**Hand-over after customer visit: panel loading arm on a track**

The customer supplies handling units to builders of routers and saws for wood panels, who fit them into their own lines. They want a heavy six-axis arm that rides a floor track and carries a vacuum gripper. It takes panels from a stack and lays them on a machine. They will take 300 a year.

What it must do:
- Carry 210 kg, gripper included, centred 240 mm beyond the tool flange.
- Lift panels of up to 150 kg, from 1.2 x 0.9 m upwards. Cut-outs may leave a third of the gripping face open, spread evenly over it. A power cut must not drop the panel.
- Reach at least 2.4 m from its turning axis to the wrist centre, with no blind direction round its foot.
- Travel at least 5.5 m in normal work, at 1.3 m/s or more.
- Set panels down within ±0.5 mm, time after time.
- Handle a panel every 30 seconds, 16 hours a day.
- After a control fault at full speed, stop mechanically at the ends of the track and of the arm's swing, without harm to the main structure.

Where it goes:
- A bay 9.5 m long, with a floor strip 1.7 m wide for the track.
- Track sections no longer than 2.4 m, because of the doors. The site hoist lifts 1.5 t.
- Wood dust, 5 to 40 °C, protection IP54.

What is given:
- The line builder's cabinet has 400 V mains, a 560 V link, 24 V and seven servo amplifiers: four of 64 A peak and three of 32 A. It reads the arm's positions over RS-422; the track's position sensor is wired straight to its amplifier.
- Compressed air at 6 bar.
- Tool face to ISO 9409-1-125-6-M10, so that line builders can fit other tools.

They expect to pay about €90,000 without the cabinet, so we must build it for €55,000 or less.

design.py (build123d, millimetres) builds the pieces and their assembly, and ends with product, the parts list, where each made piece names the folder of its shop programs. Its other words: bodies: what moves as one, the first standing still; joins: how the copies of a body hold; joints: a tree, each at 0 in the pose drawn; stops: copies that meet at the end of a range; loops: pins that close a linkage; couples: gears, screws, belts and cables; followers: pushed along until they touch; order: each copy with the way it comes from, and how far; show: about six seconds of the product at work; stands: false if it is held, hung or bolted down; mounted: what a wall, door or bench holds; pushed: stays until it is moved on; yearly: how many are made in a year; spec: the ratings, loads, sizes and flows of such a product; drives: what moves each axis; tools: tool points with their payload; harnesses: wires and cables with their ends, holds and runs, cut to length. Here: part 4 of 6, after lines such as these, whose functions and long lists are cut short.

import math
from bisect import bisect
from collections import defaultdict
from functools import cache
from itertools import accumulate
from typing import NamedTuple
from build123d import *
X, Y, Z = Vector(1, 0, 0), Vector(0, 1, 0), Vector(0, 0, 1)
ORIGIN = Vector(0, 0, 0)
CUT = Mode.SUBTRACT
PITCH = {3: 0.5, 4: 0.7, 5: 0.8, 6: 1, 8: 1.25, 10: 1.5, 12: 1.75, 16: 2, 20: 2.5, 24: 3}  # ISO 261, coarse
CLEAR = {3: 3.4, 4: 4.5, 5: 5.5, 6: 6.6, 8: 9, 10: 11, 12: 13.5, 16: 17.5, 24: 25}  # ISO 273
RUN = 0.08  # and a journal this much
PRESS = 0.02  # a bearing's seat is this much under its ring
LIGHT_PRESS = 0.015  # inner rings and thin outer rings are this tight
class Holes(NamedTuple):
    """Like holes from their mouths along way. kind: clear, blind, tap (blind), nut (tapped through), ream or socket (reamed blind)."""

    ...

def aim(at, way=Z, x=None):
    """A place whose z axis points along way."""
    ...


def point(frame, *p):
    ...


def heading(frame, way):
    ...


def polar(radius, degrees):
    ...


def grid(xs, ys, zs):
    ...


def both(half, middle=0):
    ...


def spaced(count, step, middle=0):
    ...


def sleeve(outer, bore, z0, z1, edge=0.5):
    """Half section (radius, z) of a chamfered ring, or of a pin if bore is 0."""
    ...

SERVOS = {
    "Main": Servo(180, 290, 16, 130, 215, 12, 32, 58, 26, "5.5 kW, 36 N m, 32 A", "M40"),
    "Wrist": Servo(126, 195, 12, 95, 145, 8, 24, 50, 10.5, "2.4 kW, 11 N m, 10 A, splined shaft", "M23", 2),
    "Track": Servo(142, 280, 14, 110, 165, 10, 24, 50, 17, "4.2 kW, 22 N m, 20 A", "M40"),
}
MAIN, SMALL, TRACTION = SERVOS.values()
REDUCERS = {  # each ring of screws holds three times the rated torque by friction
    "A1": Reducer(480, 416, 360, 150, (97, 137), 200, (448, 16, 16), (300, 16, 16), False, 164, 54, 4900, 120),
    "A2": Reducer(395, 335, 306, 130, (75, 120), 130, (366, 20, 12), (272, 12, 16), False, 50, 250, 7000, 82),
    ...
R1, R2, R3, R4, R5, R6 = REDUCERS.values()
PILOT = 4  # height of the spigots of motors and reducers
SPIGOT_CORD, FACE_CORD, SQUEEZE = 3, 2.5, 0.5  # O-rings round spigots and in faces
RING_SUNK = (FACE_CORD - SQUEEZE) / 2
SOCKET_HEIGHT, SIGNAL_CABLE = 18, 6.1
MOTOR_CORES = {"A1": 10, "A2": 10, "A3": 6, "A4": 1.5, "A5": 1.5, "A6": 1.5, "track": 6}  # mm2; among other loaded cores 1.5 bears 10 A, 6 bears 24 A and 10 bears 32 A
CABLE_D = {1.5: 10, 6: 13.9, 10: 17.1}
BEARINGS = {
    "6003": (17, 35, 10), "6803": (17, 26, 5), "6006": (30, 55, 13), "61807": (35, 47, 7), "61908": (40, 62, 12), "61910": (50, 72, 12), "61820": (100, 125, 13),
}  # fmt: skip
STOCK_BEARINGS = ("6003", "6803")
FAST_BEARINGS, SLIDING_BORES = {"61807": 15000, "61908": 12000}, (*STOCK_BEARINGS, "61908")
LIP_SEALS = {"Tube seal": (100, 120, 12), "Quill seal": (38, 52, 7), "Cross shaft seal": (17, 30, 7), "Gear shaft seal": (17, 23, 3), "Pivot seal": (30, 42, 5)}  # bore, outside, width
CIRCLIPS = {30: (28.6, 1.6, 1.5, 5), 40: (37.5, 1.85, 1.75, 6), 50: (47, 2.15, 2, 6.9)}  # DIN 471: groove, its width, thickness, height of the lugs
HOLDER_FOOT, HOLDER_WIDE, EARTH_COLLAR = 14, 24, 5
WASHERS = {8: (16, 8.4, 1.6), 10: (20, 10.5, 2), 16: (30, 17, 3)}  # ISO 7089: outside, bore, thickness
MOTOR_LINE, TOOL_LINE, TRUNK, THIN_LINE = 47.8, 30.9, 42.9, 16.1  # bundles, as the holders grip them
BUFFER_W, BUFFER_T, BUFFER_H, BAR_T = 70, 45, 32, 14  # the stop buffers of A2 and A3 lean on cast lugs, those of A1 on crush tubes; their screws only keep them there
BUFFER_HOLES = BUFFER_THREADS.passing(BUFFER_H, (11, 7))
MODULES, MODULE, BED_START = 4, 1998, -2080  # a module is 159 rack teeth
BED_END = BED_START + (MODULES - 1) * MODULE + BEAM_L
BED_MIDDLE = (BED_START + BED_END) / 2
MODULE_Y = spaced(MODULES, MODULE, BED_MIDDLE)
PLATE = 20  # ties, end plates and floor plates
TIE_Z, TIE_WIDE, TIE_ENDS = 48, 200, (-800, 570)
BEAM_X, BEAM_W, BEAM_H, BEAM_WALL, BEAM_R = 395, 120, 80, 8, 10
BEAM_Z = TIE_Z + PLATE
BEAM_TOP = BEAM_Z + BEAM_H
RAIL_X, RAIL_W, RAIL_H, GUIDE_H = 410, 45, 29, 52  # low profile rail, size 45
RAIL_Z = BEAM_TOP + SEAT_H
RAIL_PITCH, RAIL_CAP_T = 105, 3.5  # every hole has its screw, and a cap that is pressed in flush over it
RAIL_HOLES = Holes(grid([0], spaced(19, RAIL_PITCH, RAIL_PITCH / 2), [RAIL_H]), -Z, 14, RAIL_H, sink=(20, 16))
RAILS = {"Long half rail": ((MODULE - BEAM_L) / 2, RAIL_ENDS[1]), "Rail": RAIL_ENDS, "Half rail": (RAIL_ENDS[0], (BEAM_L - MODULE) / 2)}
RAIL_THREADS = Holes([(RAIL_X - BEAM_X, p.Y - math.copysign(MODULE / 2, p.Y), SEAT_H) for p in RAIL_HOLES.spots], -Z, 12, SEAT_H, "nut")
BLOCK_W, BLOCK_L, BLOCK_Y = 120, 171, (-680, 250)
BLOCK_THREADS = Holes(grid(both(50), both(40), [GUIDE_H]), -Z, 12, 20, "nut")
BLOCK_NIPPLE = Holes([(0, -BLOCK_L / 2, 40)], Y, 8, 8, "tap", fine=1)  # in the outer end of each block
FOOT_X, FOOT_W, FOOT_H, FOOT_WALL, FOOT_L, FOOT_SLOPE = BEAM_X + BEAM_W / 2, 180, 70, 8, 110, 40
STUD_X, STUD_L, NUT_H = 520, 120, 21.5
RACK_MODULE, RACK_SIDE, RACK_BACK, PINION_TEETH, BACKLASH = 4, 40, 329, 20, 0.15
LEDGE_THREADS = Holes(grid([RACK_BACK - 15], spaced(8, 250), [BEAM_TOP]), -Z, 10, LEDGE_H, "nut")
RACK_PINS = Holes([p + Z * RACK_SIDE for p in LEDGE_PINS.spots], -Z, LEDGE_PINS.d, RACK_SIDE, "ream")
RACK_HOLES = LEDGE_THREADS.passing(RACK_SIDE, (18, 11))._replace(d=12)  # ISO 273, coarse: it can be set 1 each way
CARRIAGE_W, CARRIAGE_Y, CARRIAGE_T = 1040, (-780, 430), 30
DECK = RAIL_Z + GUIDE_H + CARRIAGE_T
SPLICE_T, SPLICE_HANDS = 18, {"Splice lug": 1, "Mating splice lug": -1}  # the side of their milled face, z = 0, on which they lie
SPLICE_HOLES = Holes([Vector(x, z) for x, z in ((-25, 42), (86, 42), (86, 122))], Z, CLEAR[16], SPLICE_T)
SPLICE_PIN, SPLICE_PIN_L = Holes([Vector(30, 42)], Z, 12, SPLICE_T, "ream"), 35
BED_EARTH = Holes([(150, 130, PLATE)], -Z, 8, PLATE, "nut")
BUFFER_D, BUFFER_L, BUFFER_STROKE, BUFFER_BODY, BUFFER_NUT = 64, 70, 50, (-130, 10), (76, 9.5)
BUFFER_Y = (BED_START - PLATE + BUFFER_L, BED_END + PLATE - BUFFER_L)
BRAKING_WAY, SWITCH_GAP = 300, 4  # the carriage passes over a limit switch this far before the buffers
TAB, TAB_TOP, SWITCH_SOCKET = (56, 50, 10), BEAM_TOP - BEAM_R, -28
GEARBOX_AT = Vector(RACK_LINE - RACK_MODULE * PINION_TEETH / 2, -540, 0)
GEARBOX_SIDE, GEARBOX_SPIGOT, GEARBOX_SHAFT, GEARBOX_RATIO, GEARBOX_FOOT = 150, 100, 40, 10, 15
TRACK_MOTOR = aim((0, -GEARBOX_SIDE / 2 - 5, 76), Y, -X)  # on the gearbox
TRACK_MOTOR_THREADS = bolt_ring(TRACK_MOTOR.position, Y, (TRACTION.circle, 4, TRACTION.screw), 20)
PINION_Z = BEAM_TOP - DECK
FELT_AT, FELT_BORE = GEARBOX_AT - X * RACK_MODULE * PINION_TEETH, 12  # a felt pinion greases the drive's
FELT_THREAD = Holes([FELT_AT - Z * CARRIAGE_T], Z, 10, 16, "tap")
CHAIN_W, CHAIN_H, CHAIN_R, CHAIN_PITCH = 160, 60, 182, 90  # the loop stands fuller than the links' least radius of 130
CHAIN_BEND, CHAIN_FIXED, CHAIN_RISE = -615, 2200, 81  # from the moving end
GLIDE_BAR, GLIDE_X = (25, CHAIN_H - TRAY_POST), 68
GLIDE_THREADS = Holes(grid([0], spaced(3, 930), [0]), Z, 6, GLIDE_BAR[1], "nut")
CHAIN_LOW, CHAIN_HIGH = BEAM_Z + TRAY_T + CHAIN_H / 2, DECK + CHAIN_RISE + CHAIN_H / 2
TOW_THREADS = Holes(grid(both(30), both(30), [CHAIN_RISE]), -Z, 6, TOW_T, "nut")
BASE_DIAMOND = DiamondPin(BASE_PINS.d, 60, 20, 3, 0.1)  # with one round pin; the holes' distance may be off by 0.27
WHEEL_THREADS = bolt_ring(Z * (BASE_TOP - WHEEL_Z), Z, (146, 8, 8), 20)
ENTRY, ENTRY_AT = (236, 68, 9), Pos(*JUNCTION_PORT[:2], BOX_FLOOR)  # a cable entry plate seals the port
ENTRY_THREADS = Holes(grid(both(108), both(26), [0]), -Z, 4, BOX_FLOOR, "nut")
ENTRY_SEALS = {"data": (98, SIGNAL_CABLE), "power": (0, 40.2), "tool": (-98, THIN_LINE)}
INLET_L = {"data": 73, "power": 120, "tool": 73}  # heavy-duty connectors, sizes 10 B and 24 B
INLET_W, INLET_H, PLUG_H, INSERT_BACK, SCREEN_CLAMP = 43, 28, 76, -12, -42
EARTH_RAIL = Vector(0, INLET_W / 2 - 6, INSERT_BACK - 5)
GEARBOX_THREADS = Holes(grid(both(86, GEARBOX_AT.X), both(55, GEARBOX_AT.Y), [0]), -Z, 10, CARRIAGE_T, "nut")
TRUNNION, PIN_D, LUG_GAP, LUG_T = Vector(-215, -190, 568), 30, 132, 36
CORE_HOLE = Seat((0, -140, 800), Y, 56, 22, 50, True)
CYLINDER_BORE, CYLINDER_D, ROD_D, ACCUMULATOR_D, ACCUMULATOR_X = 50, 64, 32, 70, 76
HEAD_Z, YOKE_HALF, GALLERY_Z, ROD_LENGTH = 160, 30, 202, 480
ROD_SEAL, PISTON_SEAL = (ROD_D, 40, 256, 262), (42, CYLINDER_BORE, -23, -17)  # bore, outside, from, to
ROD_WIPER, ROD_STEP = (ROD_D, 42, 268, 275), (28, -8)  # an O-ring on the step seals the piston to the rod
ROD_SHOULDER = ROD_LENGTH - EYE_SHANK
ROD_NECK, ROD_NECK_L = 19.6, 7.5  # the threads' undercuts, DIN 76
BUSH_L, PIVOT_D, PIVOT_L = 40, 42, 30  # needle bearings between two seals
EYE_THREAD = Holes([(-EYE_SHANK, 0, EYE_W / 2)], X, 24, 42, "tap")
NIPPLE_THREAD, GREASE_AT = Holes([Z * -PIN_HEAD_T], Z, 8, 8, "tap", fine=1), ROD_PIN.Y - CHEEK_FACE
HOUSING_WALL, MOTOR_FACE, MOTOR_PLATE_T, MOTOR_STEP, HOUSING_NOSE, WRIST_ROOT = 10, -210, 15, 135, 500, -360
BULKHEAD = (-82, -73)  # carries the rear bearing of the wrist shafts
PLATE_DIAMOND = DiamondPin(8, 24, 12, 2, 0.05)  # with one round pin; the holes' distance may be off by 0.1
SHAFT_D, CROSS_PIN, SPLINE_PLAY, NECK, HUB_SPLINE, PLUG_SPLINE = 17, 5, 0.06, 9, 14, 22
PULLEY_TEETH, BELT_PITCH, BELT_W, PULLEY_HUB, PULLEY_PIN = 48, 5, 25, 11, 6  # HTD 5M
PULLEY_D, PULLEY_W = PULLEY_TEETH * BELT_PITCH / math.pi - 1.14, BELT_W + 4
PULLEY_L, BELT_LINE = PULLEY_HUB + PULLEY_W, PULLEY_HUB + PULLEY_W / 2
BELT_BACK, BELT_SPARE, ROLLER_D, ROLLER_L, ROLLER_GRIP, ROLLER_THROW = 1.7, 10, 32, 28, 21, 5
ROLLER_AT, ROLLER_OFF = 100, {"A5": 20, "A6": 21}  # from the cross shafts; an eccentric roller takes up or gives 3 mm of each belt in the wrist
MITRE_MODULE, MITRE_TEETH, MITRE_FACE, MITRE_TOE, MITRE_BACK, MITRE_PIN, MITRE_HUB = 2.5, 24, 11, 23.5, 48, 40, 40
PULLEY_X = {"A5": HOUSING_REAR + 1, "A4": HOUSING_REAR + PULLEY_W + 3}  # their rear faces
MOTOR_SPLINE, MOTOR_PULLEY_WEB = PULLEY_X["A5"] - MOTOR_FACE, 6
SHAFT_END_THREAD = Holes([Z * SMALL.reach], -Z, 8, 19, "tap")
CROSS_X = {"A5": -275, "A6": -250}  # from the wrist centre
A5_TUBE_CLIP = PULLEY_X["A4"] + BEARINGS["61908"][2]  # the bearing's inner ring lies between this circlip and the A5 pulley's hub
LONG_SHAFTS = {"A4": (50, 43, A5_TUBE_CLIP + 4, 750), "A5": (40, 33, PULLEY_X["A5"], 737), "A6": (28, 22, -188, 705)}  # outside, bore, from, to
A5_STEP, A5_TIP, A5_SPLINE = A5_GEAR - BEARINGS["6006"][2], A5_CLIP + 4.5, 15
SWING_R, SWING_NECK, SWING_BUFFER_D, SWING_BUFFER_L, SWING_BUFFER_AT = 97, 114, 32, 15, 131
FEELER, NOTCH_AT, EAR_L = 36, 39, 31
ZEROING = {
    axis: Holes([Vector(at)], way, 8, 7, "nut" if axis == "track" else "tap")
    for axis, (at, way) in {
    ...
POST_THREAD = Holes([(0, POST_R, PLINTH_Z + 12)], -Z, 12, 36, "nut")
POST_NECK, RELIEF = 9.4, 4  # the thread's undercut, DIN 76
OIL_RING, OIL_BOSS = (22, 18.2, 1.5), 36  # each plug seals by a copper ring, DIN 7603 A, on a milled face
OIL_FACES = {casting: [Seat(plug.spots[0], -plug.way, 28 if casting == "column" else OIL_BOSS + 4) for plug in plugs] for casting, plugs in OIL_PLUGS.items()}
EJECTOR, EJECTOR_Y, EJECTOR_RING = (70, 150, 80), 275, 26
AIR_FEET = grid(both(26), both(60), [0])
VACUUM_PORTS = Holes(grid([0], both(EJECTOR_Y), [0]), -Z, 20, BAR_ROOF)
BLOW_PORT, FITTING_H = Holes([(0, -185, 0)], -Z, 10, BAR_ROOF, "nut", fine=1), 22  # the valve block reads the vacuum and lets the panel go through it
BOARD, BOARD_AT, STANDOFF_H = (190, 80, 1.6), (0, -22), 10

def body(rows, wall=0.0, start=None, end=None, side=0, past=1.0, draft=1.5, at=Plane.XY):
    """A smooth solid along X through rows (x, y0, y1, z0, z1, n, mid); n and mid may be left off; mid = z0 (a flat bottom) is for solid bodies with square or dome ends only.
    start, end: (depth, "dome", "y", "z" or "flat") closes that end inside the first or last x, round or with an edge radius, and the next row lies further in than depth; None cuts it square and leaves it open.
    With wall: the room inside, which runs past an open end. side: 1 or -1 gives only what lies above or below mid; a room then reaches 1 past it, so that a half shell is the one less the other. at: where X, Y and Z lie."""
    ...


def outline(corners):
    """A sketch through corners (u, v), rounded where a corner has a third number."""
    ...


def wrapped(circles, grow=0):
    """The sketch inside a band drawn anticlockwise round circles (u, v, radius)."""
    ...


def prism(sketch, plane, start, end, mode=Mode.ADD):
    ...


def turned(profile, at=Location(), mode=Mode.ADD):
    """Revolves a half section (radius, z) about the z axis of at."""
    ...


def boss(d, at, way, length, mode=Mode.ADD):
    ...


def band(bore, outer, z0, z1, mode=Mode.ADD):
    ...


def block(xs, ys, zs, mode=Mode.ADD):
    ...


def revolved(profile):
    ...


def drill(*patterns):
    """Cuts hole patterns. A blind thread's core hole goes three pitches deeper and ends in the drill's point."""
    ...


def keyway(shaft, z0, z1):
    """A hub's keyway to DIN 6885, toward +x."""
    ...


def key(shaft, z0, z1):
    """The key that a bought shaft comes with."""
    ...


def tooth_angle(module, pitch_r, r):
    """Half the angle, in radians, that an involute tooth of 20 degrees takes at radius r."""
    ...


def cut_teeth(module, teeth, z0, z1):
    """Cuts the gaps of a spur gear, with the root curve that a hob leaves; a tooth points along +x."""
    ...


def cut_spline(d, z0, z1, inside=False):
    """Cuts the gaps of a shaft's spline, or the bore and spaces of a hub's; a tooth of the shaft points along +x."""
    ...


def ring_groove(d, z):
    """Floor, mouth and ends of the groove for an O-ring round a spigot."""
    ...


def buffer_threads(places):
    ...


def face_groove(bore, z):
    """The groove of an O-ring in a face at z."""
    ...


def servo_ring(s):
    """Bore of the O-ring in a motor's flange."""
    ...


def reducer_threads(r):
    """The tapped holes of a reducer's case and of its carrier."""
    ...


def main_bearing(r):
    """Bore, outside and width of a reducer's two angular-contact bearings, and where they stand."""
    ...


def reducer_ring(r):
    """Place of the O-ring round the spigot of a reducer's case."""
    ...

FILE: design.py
def make_gearbox_case():
    half = GEARBOX_SIDE / 2
    with BuildPart() as case:
        block(both(half), (-half - 5, half), (0, GEARBOX_SIDE))
        chamfer(case.edges().group_by(Axis.Z)[-1].filter_by(Axis.Y), 4)
        block(both(96), both(half), (0, GEARBOX_FOOT))
        turned(sleeve(GEARBOX_SPIGOT - RUN, 0, -CARRIAGE_T - 10, 2, 1))
        band(0, GEARBOX_SHAFT + RUN, -50, 30, CUT)
        band(0, 122, 29.9, 55.1, CUT)
        boss(40 + RUN, TRACK_MOTOR.position, Y, 62, CUT)
        boss(54, TRACK_MOTOR.position + Y * 7.9, Y, 6.2, CUT)
        boss(44, TRACK_MOTOR.position + Y * 24, Y, 38, CUT)
        boss(TRACTION.spigot, TRACK_MOTOR.position, Y, PILOT + 0.5, CUT)
        drill(TRACK_MOTOR_THREADS, GEARBOX_THREADS._replace(spots=[p - GEARBOX_AT for p in GEARBOX_THREADS.spots]).passing(GEARBOX_FOOT)._replace(d=13))
    return case.part


def make_gearbox_output():
    with BuildPart() as output:
        turned(sleeve(GEARBOX_SHAFT, 0, PINION_Z, 40, 1))
        band(0, 120, 30, 55)
        key(GEARBOX_SHAFT, PINION_Z + 4, PINION_Z + 56)
    return output.part


def make_gearbox_input():
    with BuildPart() as pinion:
        turned(sleeve(40, 0, 5, 61))
        band(0, 52, 8, 14)
        band(0, 41.6, 26, 60)
        band(0, TRACTION.shaft, 5, TRACTION.reach + 1, CUT)
        keyway(TRACTION.shaft, 5, TRACTION.reach + 1)
    return pinion.part


def hub_hole(hub, z):
    return Holes([(hub / 2, 0, z)], -X, CROSS_PIN, hub)


def pulley_rim(z, flanged):
    """The toothed part of a pulley, from z on."""
    with BuildSketch() as teeth:
        Circle(PULLEY_D / 2)
        with PolarLocations(PULLEY_D / 2 - 0.6, PULLEY_TEETH):
            Circle(1.6, mode=CUT)
    prism(teeth.sketch, Plane.XY, z + 1, z + PULLEY_W - 1)
    for face in (z, z + PULLEY_W - 1) * flanged:
        band(0, PULLEY_D + 6, face, face + 1)


def make_pulley(flanged):
    with BuildPart() as pulley:
        pulley_rim(PULLEY_HUB, flanged)
        band(0, 36, 1, PULLEY_L)
        band(0, SHAFT_D + 5, 0, 1)
        band(0, SHAFT_D, 0, PULLEY_L, CUT)
        drill(hub_hole(36, PULLEY_PIN))
    return pulley.part


def make_motor_pulley(axis):
    """From the motor's flange; a screw draws its web against the end of the shaft."""
    rim, web = PULLEY_X[axis] - MOTOR_FACE, SMALL.reach + MOTOR_PULLEY_WEB
    tip = rim + PULLEY_W - 1
    with BuildPart() as pulley:
        pulley_rim(rim, False)
        turned([(PULLEY_D / 2, tip - 1), (PULLEY_D / 2, tip), (PULLEY_D / 2 - 1, tip)], mode=CUT)  # it leads the teeth into the belt
        band(0, 40, MOTOR_SPLINE, web)
        cut_spline(SMALL.shaft, MOTOR_SPLINE, SMALL.reach, inside=True)
        band(0, CLEAR[8], SMALL.reach, web, CUT)
        band(0, 40, web, web + PULLEY_W, CUT)
    return pulley.part


def make_tube_pulley(axis):
    """A spline drives it, and a pressed land centres it. The A4 pulley carries the A5 tube's bearing."""
    (d, _, start, _), rear = LONG_SHAFTS[axis], PULLEY_X[axis]
    front = BULKHEAD[0] if axis == "A4" else PULLEY_X["A4"]
    with BuildPart() as pulley:
        pulley_rim(rear, True)
        band(0, d + 6, rear, front)
        band(0, d - PRESS, start + HUB_SPLINE, front, CUT)
        cut_spline(d, rear, start + HUB_SPLINE, inside=True)
        if axis == "A4":
            band(0, BEARINGS["61908"][1] - LIGHT_PRESS, rear, A5_TUBE_CLIP, CUT)
            band(0, 56, rear, start, CUT)
    return pulley.part


def belt_face(centres, roller_off, grow):
    """The sketch inside a belt that runs round two pulleys, and under a roller if it has one."""
    r, q, roller = PULLEY_D / 2 + grow, ROLLER_D / 2 + BELT_BACK - grow, Vector(ROLLER_AT, roller_off)
    if not roller_off:
        return wrapped([(0, 0, r), (centres, 0, r)])
    with BuildSketch() as sketch:
        with BuildLine():
            Line((0, -r), (centres, -r))
            touching = []
            for pulley, side in ((ORIGIN, 1), (X * centres, -1)):
                span = roller - pulley
                normal = Vector(*polar(1, math.degrees(math.atan2(span.Y, span.X) + side * math.acos((r + q) / span.length))))
                ThreePointArc(pulley - Y * r, pulley - X * side * r, pulley + normal * r)
                touching.append(Line(pulley + normal * r, roller - normal * q) @ 1)
            ThreePointArc(touching[0], roller - Y * q, touching[1])
        make_face()
    return sketch.sketch


def make_belt(centres, roller_off):
    with BuildPart() as belt:
        prism(belt_face(centres, roller_off, BELT_BACK), Plane.XY, *both(BELT_W / 2))
        prism(belt_face(centres, roller_off, 0), Plane.XY, *both(BELT_W / 2), CUT)
    return belt.part


def make_tension_roller():
    """Hub and ring as one, about the screw that clamps the hub."""
    with BuildPart() as roller:
        turned(sleeve(ROLLER_D, 0, 0.5, ROLLER_L - 0.5), Pos(-ROLLER_THROW, 0))
        boss(24, X * -ROLLER_THROW, Z, ROLLER_L)
        drill(Holes([Z * ROLLER_L], -Z, CLEAR[6], ROLLER_L, sink=(11, ROLLER_L - ROLLER_GRIP)), Holes([(-12, 0, ROLLER_L)], -Z, 4, 6))
    return roller.part


def make_mitre_gear(bore):
    """The pitch cone's apex is the origin, and the hub lies toward +z."""
    m, r, lean = MITRE_MODULE, MITRE_MODULE * MITRE_TEETH / 2, math.sqrt(0.5)
    cone = r / lean
    toe = 1 - MITRE_FACE / cone
    flank = [Vector(r + h * lean, (cone + h) * tooth_angle(m, cone, cone + h), r - h * lean) for h in (-1.5 * m, -0.9 * m, -0.4 * m, 0, 0.5 * m, m)]
    heel = flank + [Vector(p.X, -p.Y, p.Z) for p in flank[::-1]]
    with BuildPart() as tooth:
        loft([Face(Wire.make_polygon([p * k for p in heel])) for k in (1, toe)], ruled=True)
    root_r, root_z = r - 1.25 * m * lean, r + 1.25 * m * lean
    with BuildPart() as gear:
        turned([(bore / 2, MITRE_TOE), (root_r * toe - 0.35, MITRE_TOE), (root_r + 0.3, root_z + 0.3), (MITRE_HUB / 2, 36), (MITRE_HUB / 2, MITRE_BACK - 1), (bore / 2, MITRE_BACK - 1)])
        band(bore, bore + 5, MITRE_BACK - 1, MITRE_BACK)
        with PolarLocations(0, MITRE_TEETH):
            add(tooth.part)
        if bore == SHAFT_D:
            drill(hub_hole(MITRE_HUB, MITRE_PIN))
        else:
            ends = MITRE_TOE, CROSS_X["A5"] - A5_TIP + A5_SPLINE
            band(0, bore, *ends)
            cut_spline(bore, *ends, inside=True)
    return gear.part


def make_bearing_ring(size, inner):
    bore, outside, width = BEARINGS[size]
    race = bore + 0.32 * (outside - bore)
    play = 0 if inner else 0.03
    with BuildPart() as bearing:
        turned(sleeve(race, bore - LIGHT_PRESS * (size not in SLIDING_BORES), 0, width, 0.3) if inner else sleeve(outside, race + 0.1, 0, width, 0.3))
        if size not in STOCK_BEARINGS:  # balls and their track
            band(race - 1, outside - 0.2 * (outside - bore) + 3 * play, *both(width / 4 + play, width / 2), Mode.ADD if inner else CUT)
    return bearing.part


# ================================================================ other bought parts
def rail_section(play=0):
    w, h = RAIL_W / 2 + play, RAIL_H + play
    side = [(w, 0), (w, 13), (w - 4, 16), (w - 4, 20), (w, 23), (w, h - 1), (w - 1, h)]
    return outline(side + [(-u, v) for u, v in side[::-1]])


def rail_holes(start, end):
    return RAIL_HOLES._replace(spots=[p for p in RAIL_HOLES.spots if start < p.Y < end])


def make_rail(start, end):
    with BuildPart() as rail:
        prism(rail_section(), Plane.XZ, -end, -start)
        drill(rail_holes(start, end))
    return rail.part


def make_rail_cap():
    r = RAIL_HOLES.sink[0] / 2 + 0.02
    return revolved([(0, -RAIL_CAP_T), (r - 0.4, -RAIL_CAP_T), (r, 1 - RAIL_CAP_T), (r, 0), (0, 0)])


def make_shock_absorber():
    with BuildPart() as absorber:
        turned(sleeve(BUFFER_D, 0, *BUFFER_BODY))
        band(0, 20, 0, BUFFER_L - 10)
        turned(sleeve(60, 0, BUFFER_BODY[1] + BUFFER_STROKE, BUFFER_L, 2))
    return absorber.part


def make_buffer_nut():
    across, height = BUFFER_NUT
    with BuildPart() as nut:
        band(BUFFER_D, across, 0, height)
        with PolarLocations(across / 2, 4, 45):
            Box(5, 7, 2 * height, mode=CUT)
    return nut.part


def make_felt_pinion():
    with BuildPart() as pinion:
        band(FELT_BORE + RUN, RACK_MODULE * (PINION_TEETH + 2), 3.1, RACK_SIDE - 0.1)
        cut_teeth(RACK_MODULE, PINION_TEETH, 0, RACK_SIDE)
    return pinion.part


def make_felt_axle():
    """With the grease cartridge that feeds the felt through it."""
    top = -CARRIAGE_T - PINION_Z
    with BuildPart() as axle:
        band(0, 24, 0, 3)
        band(0, FELT_BORE, 3, RACK_SIDE)
        hexagon(24, RACK_SIDE, top)
        band(0, FELT_THREAD.d, top, top + 13)
        for d, start, length in ((10, 0, 20), (28, 20, 90)):
            boss(d, (-start, 0, (RACK_SIDE + top) / 2), -X, length)
    return axle.part


def make_glide_bar():
    with BuildPart() as bar:
        block(both(GLIDE_BAR[0] / 2), both(MODULE / 2), (0, GLIDE_BAR[1]))
        chamfer(bar.edges().filter_by(Axis.X).group_by(Axis.Z)[-1], 6)
        drill(GLIDE_THREADS)
    return bar.part


def make_stop_buffer():
    with BuildPart() as buffer:
        block(both(BUFFER_W / 2 - 1), (0, BUFFER_T), (1, BUFFER_H - 1))
        fillet(buffer.edges().filter_by(Axis.Y), 4)
        block(both(BUFFER_W / 2), (BUFFER_T, BUFFER_T + BAR_T), (0, BUFFER_H))
        chamfer(buffer.edges().filter_by(Axis.Z).group_by(Axis.Y)[-1], 3)
        drill(BUFFER_HOLES)
    return buffer.part


def make_runner_block():
    with BuildPart() as runner:
        block(both(BLOCK_W / 2), both(60), (GUIDE_H - BLOCK_THREADS.depth, GUIDE_H))
        block(both(42), both(BLOCK_L / 2), (9, GUIDE_H - 2))
        prism(rail_section(0.08), Plane.XZ, *both(BLOCK_L), CUT)
        drill(BLOCK_THREADS, BLOCK_NIPPLE)
    return runner.part


@cache
def energy_chain():
    """A chain from its fixed end in the tray, round its bend, to its moving end over the origin."""
    top = Vector(*polar(CHAIN_R, 78)) + Vector(CHAIN_BEND, CHAIN_LOW + CHAIN_R)
    with BuildLine() as path:
        Line((CHAIN_FIXED - 45, CHAIN_LOW), (CHAIN_BEND, CHAIN_LOW))
        ThreePointArc((CHAIN_BEND, CHAIN_LOW), (CHAIN_BEND - CHAIN_R, CHAIN_LOW + CHAIN_R), top)
        Line(top, (-75, CHAIN_HIGH + 1))
    count = round(path.wire().length / CHAIN_PITCH)
    pins = [path.wire() @ (k / count) for k in range(count + 1)]
    links = [Location((a + b) / 2, math.degrees(math.atan2((b - a).Y, (b - a).X))) for a, b in zip(pins, pins[1:])]
    half = CHAIN_W / 2
    with BuildPart() as chain:
        for first, inset in ((0, 0), (1, 3)):  # outer and inner cheeks in turn
            for x in (half - 12 - inset, inset - half):
                with BuildSketch(Plane.YZ.offset(x)):
                    with Locations(*links[first::2]):
                        SlotCenterToCenter(CHAIN_PITCH - 4, CHAIN_H - 2 * first)
                extrude(amount=12)
        with BuildSketch(Plane.YZ):  # crossbars
            with Locations(*links):
                with Locations((0, CHAIN_H / 2 - 10), (0, 10 - CHAIN_H / 2)):
                    Rectangle(40, 5)
        extrude(amount=half - 6, both=True)
        for y, z, holes in ((CHAIN_FIXED, CHAIN_LOW, grid(both(50), [0], [0])), (0, CHAIN_HIGH, TOW_THREADS.spots)):  # end brackets with a strain-relief comb
            floor = z - CHAIN_H / 2
            block(both(half - 1), (y - 75, y + 60), (floor, floor + 50))
            block(both(half - 16), (y - 75, y + 60), (floor + 5, floor + 50), CUT)
            block(both(half - 1), (y + 38, y + 44), (floor, floor + 14))
            for x in spaced(5, 24):
                block(both(4, x), (y + 44, y + 62), (floor + 10, floor + 14))
            drill(Holes([(p.X, y + p.Y, floor) for p in holes], Z, CLEAR[6], 5))
    return chain.part


def make_chain_run(moving):
    with BuildPart() as run:
        add(energy_chain())
        split(bisect_by=Plane.XY.offset(CHAIN_LOW + CHAIN_H / 2 + (1 if moving else 0.5)), keep=Keep.TOP if moving else Keep.BOTTOM)
    return run.part


def hexagon(across, z0, z1, mode=Mode.ADD):
    with BuildSketch() as flats:
        RegularPolygon(across / 2, 6, major_radius=False)
    prism(flats.sketch, Plane.XY, z0, z1, mode)


def make_screw(d, length):
    """ISO 4762."""
    head, socket = {3: (5.5, 2.5), 4: (7, 3), 5: (8.5, 4), 6: (10, 5), 8: (13, 6), 10: (16, 8), 12: (18, 10), 16: (24, 14)}[d]
    with BuildPart() as screw:
        band(0, d, -length, 0)
        band(0, head, 0, d)
        hexagon(socket, d / 2, d, CUT)
    return screw.part


def make_set_screw(d, length):
    """ISO 4026."""
    with BuildPart() as screw:
        band(0, d, -length, 0)
        hexagon(d / 2, -d / 2, 0, CUT)
    return screw.part


def make_spring_pin(d, length):
    """ISO 8752, as it sits in its hole."""
    with BuildPart() as pin:
        turned(sleeve(d, 0.6 * d, 0, length, 0.3))
        block(both(0.3), (-d, 0), (0, length), CUT)
    return pin.part


def make_circlip(d):
    """DIN 471, as it sits in its groove."""
    groove, _, thickness, lug = CIRCLIPS[d]
    with BuildPart() as clip:
        with BuildSketch():
            with Locations((0, 0.15 * lug)):
                Circle(groove / 2 + 0.58 * lug)
            Rectangle(2.4 * lug, groove / 2 + lug, align=(Align.CENTER, Align.MAX))
            Circle(groove / 2 + lug, mode=Mode.INTERSECT)
            Circle(groove / 2, mode=CUT)
            Rectangle(0.9 * lug, d, align=(Align.CENTER, Align.MAX), mode=CUT)
            with Locations(*[(x, -(groove + lug) / 2) for x in both(0.82 * lug)]):
                Circle(0.19 * lug, mode=CUT)
        extrude(amount=thickness)
    return clip.part


def make_lip_seal(name):
    bore, outside, width = LIP_SEALS[name]
    return make_round(outside, bore, 0, width)


def make_washer(d):
    outside, bore, thickness = WASHERS[d]
    return make_round(outside, bore, 0, thickness)


def make_slot_nut():
    """Slot 8, M8; its shoulders lie on z = 0."""
    side = [(4.35, -6.4), (6.75, -4), (6.75, 0), (3.9, 0), (3.9, 1.2)]
    with BuildPart() as nut:
        prism(outline(side + [(-u, v) for u, v in side[::-1]]), Plane.YZ, -8, 14)
        band(0, 8, -7, 2, CUT)
    return nut.part


def make_earth_stud():
    """Stud, collar and lock nut as one, with room for a ring terminal."""
    with BuildPart() as stud:
        band(0, 8, -11, 17)
        hexagon(15, 0, EARTH_COLLAR)
        hexagon(13, EARTH_COLLAR + 1.5, 15)
    return stud.part


def make_base_bolt():
    """ISO 4017 M24 x 65."""
    with BuildPart() as bolt:
        band(0, 24, -65, 0)
        hexagon(36, 0, 15)
    return bolt.part


def make_nut(d, across, height, collar=0):
    """ISO 4032, or ISO 7040 with a collar for its nylon ring."""
    with BuildPart() as nut:
        hexagon(across, 0, height)
        if collar:
            band(0, 0.9 * across, height, height + collar)
        band(0, d, 0, height + collar, CUT)
    return nut.part


def make_diamond_pin(size):
    """Its lands lie along x."""
    flank = [(size.d / 2, size.land / 2), (0, size.land / 2 + size.d / 2 * math.tan(math.radians(30))), (-size.d / 2, size.land / 2)]
    with BuildPart() as pin:
        turned(sleeve(size.d - size.under, 0, 0, size.length, size.d / 8))
        prism(outline(flank + [(-u, -v) for u, v in flank]), Plane.XY, size.shank, size.length, Mode.INTERSECT)
        boss(size.d + PRESS, ORIGIN, Z, size.shank)
    return pin.part


def make_round(outside, bore, z0, z1):
    """Dowels, studs, bushes and seal rings."""
    with BuildPart() as piece:
        band(bore, outside, z0, z1)
    return piece.part


def make_o_ring(bore, cord):
    with BuildPart() as seal:
        Torus((bore + cord) / 2, cord / 2)
    return seal.part


def make_fitting(thread, length, d, height, edge=2):
    """A round bought part on a threaded stem: buffer, oil plug, valve, cartridge."""
    return revolved([(0, -length), (thread / 2, -length), (thread / 2, 0), (d / 2, 0), (d / 2, height, edge), (0, height)])


def make_zeroing_cartridge():
    """Its sprung feeler stands clear of the notch until the gauge pushes it out."""
    with BuildPart() as cartridge:
        add(make_fitting(8, 5, 14, 18))
        turned([(0, -FEELER), (2, 2 - FEELER), (2, 0), (0, 0)])
    return cartridge.part


def make_hose_fitting():
    with BuildPart() as fitting:
        add(make_fitting(10, 8, 14, FITTING_H, 1))
        band(0, 6, -8, FITTING_H, CUT)
    return fitting.part


def make_core_plug():
    r = CORE_HOLE.d / 2 + 0.02
    return revolved([(0, 0), (r - 2, 0), (r - 2, -12), (r - 1, -12), (r, -10), (r, 0), (r + 4, 0), (r + 4, 3, 2), (0, 3)])


def make_grease_nipple():
    """DIN 71412 A, M8x1."""
    with BuildPart() as nipple:
        turned([(0, -5.5), (4, -5.5), (4, 3), (2.4, 6), (3.25, 7.5), (2, 10.5), (0, 10.5)])
        hexagon(9, 0, 3)
    return nipple.part


def make_oil_plug():
    with BuildPart() as plug:
        add(make_fitting(18, 12, 23, 4, 1))
        hexagon(8, -4, 4, CUT)
    return plug.part


def make_accumulator():
    r = ACCUMULATOR_D / 2
    shell = [(3, -16), (9, -16), (9, 0), (16, 0), (16, 10), (r, 10, 18), (r, 300, 25), (0, 300)]
    return revolved(shell + [(0, 295), (r - 5, 295, 20), (r - 5, 15, 13), (3, 15)])


def make_limit_switch():
    """Its thread and lock nut set the gap under the carriage."""
    with BuildPart() as switch:
        band(0, 18, -16, DECK - CARRIAGE_T - SWITCH_GAP - TAB_TOP)
        band(0, 12, SWITCH_SOCKET, -16)
        hexagon(24, 0, 4)
    return switch.part


def make_holder(bore):
    """The ring lies about z, the stud points along +x."""
    seat = bore / 2 + HOLDER_FOOT
    with BuildPart() as holder:
        turned(sleeve(bore + 16, 0, *both(HOLDER_WIDE / 2), 2))
        block(both(5), both(bore / 2 + 14), both(8))  # hinge and latch
        boss(18, ORIGIN, X, seat)
        boss(8, X * seat, X, 11)
        band(0, bore, *both(HOLDER_WIDE), CUT)
    return holder.part


def make_inlet(length):
    """Bulkhead housing of a heavy-duty connector, with its insert."""
    with BuildPart() as inlet:
        with BuildSketch():
            RectangleRounded(length + 20, INLET_W, 4)
            with GridLocations(length + 10, 32, 2, 2):
                Circle(CLEAR[4] / 2, mode=CUT)
        extrude(amount=4)
        with BuildSketch():
            RectangleRounded(length, INLET_W, 5)
        extrude(amount=INLET_H)
        block(both(length / 2 - 5.5), both(EARTH_RAIL.Y), (INSERT_BACK, 0))
    return inlet.part


def make_power_inlet():
    """Behind its modules lie the earth rail, which is one with the frame's leading earth contact, and a clamp round each cable's screen."""
    half = INLET_L["power"] / 2 - 5.5
    with BuildPart() as inlet:
        add(make_inlet(INLET_L["power"]))
        block(both(half), both(11), (SCREEN_CLAMP, INSERT_BACK))
        block(both(half - 2), both(11), (SCREEN_CLAMP + 12, INSERT_BACK), CUT)
        block(both(half), (EARTH_RAIL.Y - 4, EARTH_RAIL.Y), both(5, EARTH_RAIL.Z))
        for axis, x in zip(REDUCERS, spaced(len(REDUCERS), 17.5)):
            boss(CABLE_D[MOTOR_CORES[axis]], (x, 0, SCREEN_CLAMP), Z, 12, CUT)
    return inlet.part


def make_cable_entry():
    """A frame with a moulded-on gasket, and a membrane for each cable."""
    length, width, thickness = ENTRY
    with BuildPart() as plate:
        with BuildSketch():
            RectangleRounded(length, width, 10)
            for x, bore in ENTRY_SEALS.values():
                with Locations((x, 0)):
                    Circle(bore / 2, mode=CUT)
        extrude(amount=thickness)
        drill(ENTRY_THREADS.passing(thickness))
    return plate.part


def make_power_plug():
    """Hood of the motors' connector, with the two levers that lock it."""
    half = INLET_L["power"] / 2
    with BuildPart() as hood:
        side = [(half, INLET_H), (half, INLET_H + 48, 8), (28, INLET_H + PLUG_H, 4)]
        prism(outline(side + [(-u, *rest) for u, *rest in side[::-1]]), Plane.XZ, *both(INLET_W / 2))
        for p in grid(both(half - 18), both(INLET_W / 2 + 2), [0]):
            block(both(10, p.X), both(2, p.Y), (10, INLET_H + 16))
    return hood.part


def make_gland():
    """Cable gland M12 x 1.5."""
    with BuildPart() as gland:
        band(0, 12, -8, 5.5)
        hexagon(15, 0, 3.5)
        turned([(0, 5.5), (8.35, 5.5), (8.35, 16), (6, 22), (0, 22)])
        band(0, SIGNAL_CABLE, -8, 22, CUT)
    return gland.part


def make_standoff():
    with BuildPart() as standoff:
        hexagon(5.5, 0, STANDOFF_H)
        band(0, 3, -6, 0)
        band(0, 3, STANDOFF_H - 7, STANDOFF_H, CUT)
    return standoff.part


def make_air_block(size):
    """An ejector or the valve block: a body between two screw feet."""
    width, length, height = size
    with BuildPart() as unit:
        block(both(width / 2), both(length / 2 - 25), (0, height))
        chamfer(unit.edges().group_by(Axis.Z)[-1], 4)
        block(both(width / 2), both(length / 2), (0, 8))
        drill(Holes(AIR_FEET, Z, CLEAR[6], 8))
        if size == EJECTOR:  # its suction port
            band(0, VACUUM_PORTS.d, 0, 20, CUT)
            face_groove(EJECTOR_RING, 0)
    return unit.part


# ================================================================ what each piece is
WHITE, GREY, SLATE, BLACK = "#e4e6e6 paint", "#c3cbd0 paint", "#3a3d3e paint", "#17191c paint"
S235, IRON, A356, ALLOY, STRONG_ALLOY, CHROMOLY = "mild steel S235", "ductile iron", "aluminium A356", "aluminium 6061-T6", "aluminium 7075-T6", "alloy steel 42CrMo4"
MADE = {
    (S235, GREY): ["Beam", "Rail seat", "Rack ledge", "Splice lug", "Mating splice lug", "Foot", "Switch tab", "End plate", "Hose guard", "Tray post"],
    (S235, "#e8781e paint"): ["Carriage"],
    (S235, BLACK): ["Tow arm", "Hose bracket", "Crush tube", "Deck cover"],
    ("galvanised steel DX51D", "zinc steel"): ["Chain tray", "Pinion guard"],
    ("steel C45", "steel"): ["Rack"],
    ("steel C45", "blackened steel"): ["Rod eye", "Drag stop", "Eccentric ring"],
    ("case-hardening steel 16MnCr5", "blackened steel"): ["Trunnion pin", "Rod pin"],
    (CHROMOLY, "blackened steel"): ["Tool flange"],
    (CHROMOLY, "steel"): ["Track pinion", "A1 pinion", "Centre wheel", "Cylinder", "A4 shaft", "A5 shaft", "A6 shaft"],
    (CHROMOLY, "ground steel"): ["Pulley shaft", "Cross shaft", "Long cross shaft", "A5 gear shaft", "A6 gear shaft"],
    (CHROMOLY, "chrome"): ["Piston rod"],
    ("phosphor bronze", "bronze"): ["Piston"],
    (IRON, WHITE): ["Base", "Column", "Link arm"],
    (A356, WHITE): ["Arm housing", "Forearm tube", "Wrist body", "Swing housing", "Wrist cover"],
    (A356, BLACK): ["Junction box", "Converter box"],
    (ALLOY, WHITE): ["Motor plate", "Elbow cap", "Belt hatch"],
    (ALLOY, BLACK): ["Balancer can", "Balancer lid", "Converter lid"],
    (ALLOY, "aluminium"): ["Cable tube", "Connector panel", "Gripper adapter", "Centre plate", "Saddle", "Bar cap"],
    (STRONG_ALLOY, "aluminium"): ["Trunnion yoke", "Cartridge", "Long cartridge", "Quill housing", "Input housing"],
    (STRONG_ALLOY, BLACK): ["Cylinder head"],
    (A356, SLATE): ["Drum half"],
    ("aluminium 5052-H32", SLATE): ["Balancer hood"],
    ("aluminium 6063-T6", "aluminium"): ["Spar", "Suction bar"],
    ("rubber NBR", "black rubber"): ["Cover gasket", "Converter gasket", "Cap gasket", "Hatch gasket", "Port gasket", "Panel gasket"],
    ("structural steel S355", GREY): ["Cross tie", "Floor plate", "Stop plate"],
    ("structural steel S355", "blackened steel"): ["A1 cam", "Trough cover"],
    ("free-cutting steel 11SMnPb30", "blackened steel"): ["Zeroing post"],
    ("foam", "black foam"): ["Foam face"],
    ("FR4", "green"): ["Converter board"],
    ("acetal (POM)", "black plastic"): ["Thrust ring"],
}
PIECES = {name: {"folder": name.lower().replace(" ", "_"), "material": material, "finish": finish} for (material, finish), names in MADE.items() for name in names}


def thread(male, d, z0, z1, pitch=0):
    return {"male": male, "d": d, "pitch": pitch or PITCH[d], "from": [0, 0, z0], "to": [0, 0, z1]}


def tapped(*patterns):
    return [{"male": False, "d": h.d, "pitch": h.pitch, "from": Vector(p), "to": Vector(p) + h.way * h.depth} for h in patterns for p in h.spots]


def buy(name, sold_as, material, finish, grams, threads=(), **words):
    PIECES[name] = {"bought": sold_as, "material": material, "finish": finish, "grams": round(grams, 1), **({"threads": threads} if threads else {}), **words}


def standard(name, sold_as):
    PIECES[name] = {"bought": sold_as}
    return name


PIECES["Cylinder"]["threads"] = [thread(True, CYLINDER_D, 183, 156, 2)]
PIECES["Cylinder head"]["threads"] = [thread(False, CYLINDER_D, HEAD_Z, 186, 2)]
PIECES["Piston"]["threads"] = [thread(False, 24, ROD_STEP[1], -40)]
PIECES["Piston rod"]["threads"] = [thread(True, 24, -38, ROD_STEP[1] - ROD_NECK_L), thread(True, 24, ROD_SHOULDER + 35, ROD_SHOULDER + ROD_NECK_L)]
PIECES["Rod eye"]["threads"] = tapped(EYE_THREAD)
PIECES["Zeroing post"]["threads"] = [thread(True, POST_THREAD.d, -22, -RELIEF)]
PIECES["Base"]["threads"] = tapped(POST_THREAD)
SERVO_PARTS = {"case": ("aluminium", BLACK, 0.3), "rotor": ("steel", "steel", 0.22), "stator": ("copper", "copper", 0.37), "brake": ("steel", "zinc steel", 0.1), "resolver": ("steel", "brass", 0.01)}
for size, s in SERVOS.items():
    for part, (material, finish, share) in SERVO_PARTS.items():
        buy(f"{size} motor {part}", f"AC servo motor {s.side} flange, 560 V, {s.rating}, 4800 rpm, with 24 V brake and resolver", material, finish, 1000 * s.kg * share, tapped(SHAFT_END_THREAD) * (s is SMALL and part == "rotor"))
for (axis, r), input_grams in zip(REDUCERS.items(), (14000, 1500, 1300, 900, 250, 270)):
    sold_as = f"cycloidal reducer {r.across}, {r.ratio}:1, {r.torque} N m, with main bearings and lip seals"
    buy(f"{axis} reducer case", sold_as, "steel", WHITE, 400 * r.kg, tapped(*reducer_threads(r)[0]))
    buy(f"{axis} reducer carrier", sold_as, "steel", "steel", 540 * r.kg - input_grams, tapped(*reducer_threads(r)[1]))
    buy(f"{axis} reducer bearing", sold_as, "steel", "ground steel", 30 * r.kg)
    buy(f"{axis} reducer input", sold_as, "steel", "blackened steel", input_grams, tapped(WHEEL_THREADS) * (r is R1))
for part, grams, threads in (("case", 8000, tapped(TRACK_MOTOR_THREADS)), ("output", 3500, ()), ("input", 500, ())):
    buy(f"Gearbox {part}", f"right-angle hypoid gearbox {GEARBOX_RATIO}:1, 250 N m", "steel", "#9aa0a4 paint" if part == "case" else "steel", grams, threads)
for size, (bore, outside, width) in BEARINGS.items():
    seals = f"2RZ C3, non-contact seals, {FAST_BEARINGS[size]} rpm" if size in FAST_BEARINGS else "2RS C3"
    for part, share in (("inner", 0.35), ("outer", 0.65)):
        buy(f"Bearing {size} {part}", f"BEARING {size}" if size in STOCK_BEARINGS else f"sealed ball bearing {size} {seals}, {bore} x {outside} x {width}", "steel", "steel", share * 0.0042 * (outside**2 - bore**2) * width)
for name, bore, grams in (
    ("Flanged pulley 17", "flanged, bore 17", 400), ("Plain pulley 17", "plain, bore 17", 350), ("A4 tube pulley", "flanged, spline 50", 600),
    ("A5 tube pulley", "flanged, spline 40", 650), ("A4 motor pulley", "plain, long hub, spline 24", 850), ("A5 motor pulley", "plain, spline 24", 850),
):  # fmt: skip
    material, finish = ("aluminium", "aluminium") if "bore" in bore else ("steel", "blackened steel")
    buy(name, f"timing pulley HTD 5M, {PULLEY_TEETH} teeth, for a belt of {BELT_W}, finished to order: {bore}", material, finish, grams)
for name, hand, bore in (("Mitre gear 17", "left", "bore 17"), ("Right mitre gear 17", "right", "bore 17"), ("Right mitre gear 30", "right", "spline 30")):
    buy(name, f"hardened and ground Zerol mitre gear, module {MITRE_MODULE}, {MITRE_TEETH} teeth, {hand} hand, {bore}", "steel", "ground steel", 260)
BELTS = {"Motor belt": (MOTOR_STEP, 0), **{f"{axis} belt": (-x, ROLLER_OFF[axis]) for axis, x in CROSS_X.items()}}  # centres, roller
for name, (centres, roller) in BELTS.items():
    length = 2 * centres + PULLEY_TEETH * BELT_PITCH + BELT_SPARE * bool(roller)
    buy(name, f"high-power timing belt HTD {length}-5M-{BELT_W}", "rubber", "black rubber", 0.09 * length, flexible=True)
for name, (bore, outside, width) in LIP_SEALS.items():
    buy(name, f"shaft seal {bore} x {outside} x {width}", "rubber FKM", "brown rubber", 0.0012 * (outside**2 - bore**2) * width)
for d, (groove, slot, thickness, _) in CIRCLIPS.items():
    buy(f"Circlip {d}", f"shaft circlip DIN 471 {d} x {thickness}, groove {groove} x {slot}", "spring steel", "blackened steel", 0.0038 * d * d, flexible=True)
HOLDER_NAMES = {MOTOR_LINE: "Motor conduit holder", TOOL_LINE: "Tool conduit holder", TRUNK: "Trunk holder", THIN_LINE: "Hose holder"}
for bore, name in HOLDER_NAMES.items():
    buy(name, f"hinged conduit clamp {bore} with M8 stud", "PA6", "black plastic", 20 + bore, [{**thread(True, 8, 0, 0), "from": X * (bore / 2 + HOLDER_FOOT), "to": X * (bore / 2 + HOLDER_FOOT + 11)}])
for d, length in ((CROSS_PIN, 26), (CROSS_PIN, 35), (CROSS_PIN, MITRE_HUB)):
    buy(f"Spring pin {d}x{length}", f"slotted spring pin ISO 8752 {d} x {length}, heavy duty", "spring steel", "blackened steel", 0.0037 * d * d * length)
buy("Tension roller", f"eccentric tension roller {ROLLER_D} x {ROLLER_L}, on a sealed bearing", "steel", "zinc steel", 110)
buy("Slot nut", "T-slot nut for profile, slot 8, M8, steel", "mild steel", "zinc steel", 12.6, [thread(False, 8, 1.2, -6.4)])
buy("Earth stud", "earth stud M8 with collar and lock nut", "brass", "brass", 22, [thread(True, 8, 0, -11)])
buy("Hose fitting", "push-in pneumatic fitting M10x1, 8 mm tube, with sealing ring", "brass", "nickel", 16, [thread(True, 10, 0, -8, 1)])
buy("Sealing washer", "copper sealing ring DIN 7603, 8 x 12 x 1", "copper", "copper", 0.5)
for name, (start, end) in RAILS.items():
    buy(name, "profile rail and carriage 45, low, flanged, 115 kN, with end seals and scrapers", "bearing steel", "ground steel", 18500 * (end - start) / MODULE)
buy("Runner block", PIECES["Rail"]["bought"], "bearing steel", "ground steel", 3400, tapped(BLOCK_THREADS, BLOCK_NIPPLE))
buy("Rail cap", f"brass cap {RAIL_HOLES.sink[0]} x {RAIL_CAP_T} for the screw holes of a size 45 guide", "brass", "nickel", 9)
buy("Chain lower run", f"energy chain {CHAIN_W} x {CHAIN_H}, bend radius 130, with end brackets", "PA6-GF30", "#1b2026 plastic", 7500)
buy("Chain upper run", PIECES["Chain lower run"]["bought"], "PA6-GF30", "#1b2026 plastic", 3200)
buy("End buffer", f"hydraulic shock absorber M{BUFFER_D}x2, stroke {BUFFER_STROKE}, 1870 J", "steel", "blackened steel", 2900, [thread(True, BUFFER_D, *BUFFER_BODY, 2)])
buy("Buffer nut", f"slotted lock ring M{BUFFER_D}x2", "steel", "blackened steel", 95, [thread(False, BUFFER_D, 0, BUFFER_NUT[1], 2)])
buy("Felt pinion", f"felt lubricating pinion, module {RACK_MODULE}, on an axle with a self-feeding grease cartridge", "felt", "#b9b2a0 felt", 60)
buy("Felt pinion axle", PIECES["Felt pinion"]["bought"], "steel", "zinc steel", 260, [thread(True, FELT_THREAD.d, -CARRIAGE_T - PINION_Z, 13 - CARRIAGE_T - PINION_Z)])
for name, size, grams in (("Base diamond pin", BASE_DIAMOND, 70), ("Plate diamond pin", PLATE_DIAMOND, 8)):
    buy(name, f"diamond locating pin {size.d} x {size.length}, hardened and ground, shank p6", "steel", "ground steel", grams)
buy("Glide bar", f"glide bar for energy chains, PE-UHMW, {GLIDE_BAR[0]} x {GLIDE_BAR[1]}, tapped M6", "HDPE", "black plastic", 470, tapped(GLIDE_THREADS))
buy("Stop buffer", f"stop buffer {BUFFER_W} x {BUFFER_H} x {BUFFER_T}, polyurethane on a steel bar", "steel", "black rubber", 340)
buy("Swing buffer", f"polyurethane stop buffer {SWING_BUFFER_D} x {SWING_BUFFER_L}, M8 stud", "rubber", "black rubber", 30, [thread(True, 8, 0, -11)])
buy("Limit switch", "inductive limit switch M18, 8 mm, normally closed, 24 V, with lock nut and M12 plug", "brass", "nickel", 110, [thread(True, 18, 0, -16, 1)])
buy("Accumulator", "nitrogen accumulator 0.75 l, 330 bar, filled to 150 bar, M18x1.5 with sealing ring", "steel", BLACK, 2600, [thread(True, 18, 0, -16, 1.5)])
buy("Gauge", "pressure gauge 40, 400 bar, back entry M10x1 with sealing ring", "stainless steel", "steel", 90, [thread(True, 10, 0, -9, 1)])
buy("Filling valve", "filling valve with rupture disc, M10x1 with sealing ring", "steel", "zinc steel", 50, [thread(True, 10, 0, -9, 1)])
buy("Zeroing cartridge", "gauge cartridge M8 with sprung feeler and cap", "steel", "zinc steel", 20, [thread(True, 8, 0, -5)])
buy("Oil plug", "magnetic oil plug DIN 908 M18x1.5", "steel", "zinc steel", 35, [thread(True, 18, 0, -12, 1.5)])
buy("Oil plug ring", "copper sealing ring DIN 7603 A, 18 x 22 x 1.5", "copper", "copper", 1.6)

buy("Gallery plug", "taper plug DIN 906 M10x1", "steel", "zinc steel", 4, [thread(True, 10, 0, -8, 1)])
buy("Pivot bearing", f"needle roller bearing RNA6905, {PIN_D} x {PIVOT_D} x {PIVOT_L}", "bearing steel", "ground steel", 127)
buy("Grease nipple", "grease nipple DIN 71412 A M8x1", "steel", "zinc steel", 5, [thread(True, 8, 0, -5.5, 1)])
buy("Core plug", f"ribbed plastic plug for a hole of {CORE_HOLE.d}", "LDPE", "black plastic", 12)
buy("Rod wiper", "wiper ring 32 x 42 x 7, in a steel case", "rubber NBR", "black rubber", 9)
buy("Rod bush", f"bronze bush {ROD_D} x {ROD_SEAL[1]} x {BUSH_L}", "bronze", "bronze", 150)
buy("Rod seal", "rod seal 32 x 40 x 6", "rubber NBR", "black rubber", 3)
buy("Piston seal", "piston seal 50 x 42 x 6", "rubber NBR", "black rubber", 4)
buy("Inlet", "heavy-duty bulkhead socket 10 B, IP65, with insert and flange gasket", "aluminium", "#aab0b3 paint", 180)
buy("Power inlet", "heavy-duty connector 24 B, IP65: 40 A contact modules in frames with leading earth contact, earth rail and screen clamps, bulkhead housing with flange gasket, and hood", "aluminium", "#aab0b3 paint", 480)
buy("Power plug", PIECES["Power inlet"]["bought"], "aluminium", "#aab0b3 paint", 520)
buy("Cable entry", f"cable entry plate {ENTRY[0]} x {ENTRY[1]}, IP65, with gasket and push-through membranes", "PA6", "black plastic", 150)
buy("Standoff", "hexagon standoff M3 x 10, male-female", "brass", "brass", 2, [thread(True, 3, 0, -6), thread(False, 3, STANDOFF_H, STANDOFF_H - 7)])
buy("Gland", "EMC cable gland M12x1.5 for 3 to 6.5 mm, with a contact spring round the screen", "brass", "nickel", 18, [thread(True, 12, 0, -8, 1.5)])
buy("Ejector", "multi-stage vacuum ejector, 60 l/min at 0.6 bar of vacuum, with check valve, dust filter and silencer", "aluminium", "aluminium", 700)
buy("Valve block", "solenoid valve block 24 V: two suction valves that are open without power, a blow-off valve and vacuum switches", "aluminium", "#27476e paint", 1100)

# ================================================================ where each copy goes, in the order of assembly
PLACES, BODIES, JOINS = defaultdict(list), defaultdict(list), []


def join(how, one, *others):
    JOINS.extend([one, other, how] for other in others)


def lock(part, *screwed):
    """Thread locker, where no clamping force keeps a thread from turning."""
    join("glue", part, *screwed)


class Bench:
    """A sub-assembly. Places and ways are given in its frame; copies move with its body unless another is named."""

    def __init__(self, name, body, frame=Location()):
        self.name, self.body, self.frame, self.steps = name, body, frame, []

    def copy(self, piece, at=Location(), body=None):
        PLACES[piece].append(self.frame * at)
        name = f"{piece}-{len(PLACES[piece])}"
        BODIES[body or self.body].append(name)
        return name

    def step(self, names, way=Z, travel=150, **words):
        self.steps.append({"put": names, **(words or {"from": heading(self.frame, way), "travel": travel})})
        return names

    def put(self, piece, at=Location(), way=Z, travel=150, body=None, **words):
        return self.step([self.copy(piece, at, body)], way, travel, **words)[0]

    def several(self, piece, places, way=Z, travel=150, body=None, **words):
        return self.step([self.copy(piece, at, body) for at in places], way, travel, **words)

    def take(self, other, way=Z, travel=150):
        self.steps.append({"group": other.name, "steps": other.steps})
        self.step([f"@{other.name}"], way, travel)

    def one_by_one(self):
        """Parts the last step into a step for each copy."""
        last = self.steps.pop()
        self.steps += [{**last, "put": [name]} for name in last["put"]]

    def screws(self, holes, grip, length, at=Location(), body=None, sunk=0, **words):
        """Socket screws, class 12.9, into the threads of holes, their heads grip above the mouths."""
        piece = standard(f"Screw M{holes.d}x{length}", f"ISO4762 M{holes.d}x{length}")
        return self.several(piece, [at * aim(Vector(p) - holes.way * grip, -holes.way) for p in holes.spots], heading(at, -holes.way), length + sunk + 10, body, **words)

    def washered(self, holes, grip, length, at=Location()):
        places = [at * aim(Vector(p) - holes.way * grip, -holes.way) for p in holes.spots]
        self.several(standard(f"Washer M{holes.d}", f"ISO7089 M{holes.d}"), places, heading(at, -holes.way), 20)
        self.screws(holes, grip + WASHERS[holes.d][2], length, at)

    def o_ring(self, bore, cord, at, way, body=None):
        self.put(standard(f"O-ring {bore:g}x{cord:g}", f"ORING {bore:g}x{cord:g}"), at, way, 130, body)

    def spigot_ring(self, d, at, way):
        self.o_ring(ring_groove(d, 0)[0], SPIGOT_CORD, at, way)

    def set_screws(self, holes, sunk, length, at=Location(), body=None, **words):
        piece = standard(f"Set screw M{holes.d}x{length}", f"ISO4026 M{holes.d}x{length}")
        return self.several(piece, [at * aim(Vector(p) + holes.way * sunk, -holes.way) for p in holes.spots], heading(at, -holes.way), length + sunk + 2, body, **words)

    def drive_screw(self, hub, *screw, **words):
        """A set screw whose tip bears on a keyed shaft."""
        lock(hub, *self.set_screws(*screw, **words))

    def locating_pins(self, name, sockets, size, holder, travel):
        """A round pin and a diamond pin, whose lands stand square to the line between the two."""
        first, second = (Vector(p) + sockets.way * size.shank for p in sockets.spots)
        out, dowel = -sockets.way, standard(f"{name} pin", f"ISO2338 {size.d}x{size.length}")
        pins = [self.copy(dowel, aim(first, out)), self.copy(f"{name} diamond pin", aim(second, out, out.cross(second - first)))]
        join("press", holder, *self.step(pins, out, travel))

    def cross_pin(self, shaft, at, z, length, body=None):
        pin = self.put(f"Spring pin {CROSS_PIN}x{length}", at * aim((-length / 2, 0, z), X), heading(at, X), length + 26, body)
        join("press", pin, shaft)

    def bearing(self, size, at, way, housing, turning, travel=60):
        """A ball bearing pressed into housing; its inner ring goes with the body turning."""
        outer, inner = self.step([self.copy(f"Bearing {size} outer", at), self.copy(f"Bearing {size} inner", at, turning)], way, travel)
        join("press", outer, housing)
        return inner

    def pivot(self, housing, at):
        """A needle bearing between two seals."""
        seal = LIP_SEALS["Pivot seal"][2]
        for piece, z in (("Pivot seal", 0), ("Pivot bearing", seal), ("Pivot seal", seal + PIVOT_L)):
            join("press", self.put(piece, at * Pos(0, 0, z), heading(at, Z), 60), housing)

    def pivot_pin(self, piece, at, travel):
        self.put(piece, at, heading(at, -Z), travel)
        self.put("Grease nipple", at * aim(NIPPLE_THREAD.spots[0], -Z), heading(at, -Z), 10)

    def motor(self, size, at, turning, travel=150, rotor=Location()):
        unit = Bench(f"servo of {turning}", self.body, self.frame * at)
        names = unit.step([unit.copy(f"{size} motor {part}", *(rotor, turning) * (part == "rotor")) for part in SERVO_PARTS])
        unit.o_ring(servo_ring(SERVOS[size]), FACE_CORD, Pos(0, 0, -RING_SUNK), Z)
        self.take(unit, heading(at, -Z), travel)
        return names[:2]

    def reducer(self, axis, at, way, bodies, turns=(0, 0, 0), travel=200):
        """bodies, turns: of its case, carrier and input."""
        unit, r = Bench(f"{axis} reducer", bodies[0], self.frame * at), REDUCERS[axis]
        names = [unit.copy(f"{axis} reducer {part}", Rot(0, 0, turn), body) for part, body, turn in zip(("case", "carrier", "input"), bodies, turns)]
        unit.step(names + [unit.copy(f"{axis} reducer bearing", Pos(0, 0, z)) for z in main_bearing(r)[3]])
        unit.spigot_ring(r.body, Pos(0, 0, reducer_ring(r)), -Z)
        self.take(unit, way, travel)

    def belt(self, piece, at, seat):
        """A belt is hung over the flanged pulley and slid onto the plain one; its roller is then turned against it."""
        place = aim(seat.spots[0], -seat.way, heading(at, X))
        self.put("Tension roller", place, -seat.way, 60)
        self.screws(seat, ROLLER_GRIP, 35)
        self.put(piece, at, in_place="threaded")

    def earth(self, holes, at=Location()):
        """An earth stud; returns its copy and its place."""
        place = at * aim(holes.spots[0], -holes.way)
        return self.put("Earth stud", place, heading(place, Z), 20), self.frame * place

    def holders(self, holders):
        for label, h in holders.items():
            name = self.put(HOLDER_NAMES[h.bore], aim(h.at, h.along, h.foot), -h.foot, 20)
            HELD[label] = {"by": name, "at": point(self.frame, h.at), "along": heading(self.frame, h.along)}

    def screw_in(self, piece, *patterns, travel=20):
        return [self.put(piece, aim(holes.spots[0], -holes.way), -holes.way, travel) for holes in patterns]

    def fittings(self, *axes, oil=None):
        self.screw_in("Zeroing cartridge", *(ZEROING[axis] for axis in axes), travel=FEELER + 4)
        for face in OIL_FACES.get(oil, ()):
            for piece, z in (("Oil plug ring", 0), ("Oil plug", OIL_RING[2])):
                self.put(piece, aim(face.at, face.out) * Pos(0, 0, z), face.out, 20)

    def stop_buffers(self, places):
        names = self.several("Stop buffer", places, heading(places[0], Z))
        self.screws(buffer_threads(places), BUFFER_H - BUFFER_HOLES.sink[1], 35)
        return names


cell = Bench("cell", "bed")
MOTORS, PULLEYS, MITRES, BUFFERS, HELD, EARTHS = {}, {}, {}, {}, {}, {}

# ---- bed: four welded modules on levelling studs
FEET = [Pos(x, y) for middle in MODULE_Y for y in both(MODULE / 4, middle) for x in both(STUD_X)]
END_PLATES = [aim(Y * BED_START, -Y), aim(Y * (BED_END + PLATE), -Y)]
SWITCH_TABS = [Pos(BEAM_W / 2 - BEAM_X, y + s * BRAKING_WAY, TAB_TOP) for y, s in zip(BUFFER_Y, (1, -1))]
SPLICES = {(joint, side): aim((side * BEAM_X, MODULE_Y[joint] - MODULE / 2, 0), Y * -side, X * side) for joint in range(1, MODULES) for side in (-1, 1)}
LUG_NAMES, lugs = {hand: name for name, hand in SPLICE_HANDS.items()}, {}
floor_plates = cell.several("Floor plate", FEET)
for plate, stud in zip(floor_plates, cell.several(standard("Levelling stud", f"ROD M24x{STUD_L}"), [at * Pos(0, 0, STUD_L + 1) for at in FEET])):
    lock(plate, stud)
cell.several(standard("Levelling nut", "ISO4032 M24"), [at * Pos(0, 0, TIE_Z - NUT_H) for at in FEET])
for number, middle in enumerate(MODULE_Y):
    module = Bench(f"bed module {number + 1}", "bed", Pos(0, middle))
    ties = module.several("Cross tie", [Pos(0, y, TIE_Z) for y in both(MODULE / 4)])
    beams = module.several("Beam", [Pos(x, 0, BEAM_Z + BEAM_H / 2) for x in both(BEAM_X)])
    for beam, side in zip(beams, (Rot(0, 0, 180), Location())):  # MAG fillet welds
        feet = module.several("Foot", [side * Pos(FOOT_X, y, BEAM_Z) for y in both(MODULE / 4)])
        join("weld", beam, *ties, *feet, module.put("Rail seat", side * Pos(BEAM_X, 0, BEAM_TOP)))
    join("weld", beams[1], module.put("Rack ledge", way=-X))
    for beam, side in zip(beams, (-1, 1)):
        for joint, hand in ((number, -side), (number + 1, side)):
            if (joint, side) in SPLICES:
                lugs[joint, side, hand] = module.put(LUG_NAMES[hand], Pos(0, -middle) * SPLICES[joint, side], -Z)
                join("weld", beam, lugs[joint, side, hand])
    if number in (0, MODULES - 1):
        join("weld", module.put("End plate", Pos(0, -middle) * END_PLATES[number > 0], Y if number else -Y), *beams)
        join("weld", module.put("Switch tab", Pos(0, -middle) * SWITCH_TABS[number > 0], X), beams[0])
    cell.take(module, travel=250)
for (joint, side), at in SPLICES.items():
    pin = standard("Splice pin", f"ISO2338 {SPLICE_PIN.d}x{SPLICE_PIN_L}")
    join("press", cell.put(pin, at * aim(SPLICE_PIN.spots[0] + Z * SPLICE_T, -Z), heading(at, Z), 50), lugs[joint, side, 1])
    cell.screws(SPLICE_HOLES._replace(way=-Z, d=16), SPLICE_T, 55, at)
    cell.several(standard("Splice nut", "ISO4032 M16"), [at * aim(p - Z * SPLICE_T, -Z) for p in SPLICE_HOLES.spots], heading(at, -Z), 30)
EARTHS["bed"] = cell.earth(BED_EARTH, END_PLATES[0])
cell.several("Levelling nut", [at * Pos(0, 0, BEAM_Z + FOOT_WALL) for at in FEET])
for name, y in zip(["Long half rail", *["Rail"] * (MODULES - 1), "Half rail"], spaced(MODULES + 1, MODULE)):
    holes = rail_holes(*RAILS[name])
    for at in (Pos(0, BED_MIDDLE) * Rot(0, 0, turn) * Pos(RAIL_X, y, RAIL_Z) for turn in (180, 0)):  # the joints of the two rails lie a pitch apart
        rail = cell.put(name, at)
        cell.screws(holes._replace(d=RAIL_THREADS.d), -holes.sink[1], 30, at)
        join("press", rail, *cell.several("Rail cap", [at * Pos(p) for p in holes.spots], travel=10))
for middle in MODULE_Y:
    cell.put("Rack", Pos(0, middle))
    cell.screws(LEDGE_THREADS, RACK_SIDE - RACK_HOLES.sink[1], 50, Pos(0, middle))
for number, middle in enumerate(MODULE_Y):  # once the pitch is right over every joint
    join("press", f"Rack ledge-{number + 1}", *cell.several(standard("Rack pin", "ISO2338 10x60"), [aim(p + Y * middle, -Z) for p in RACK_PINS.spots], travel=70))
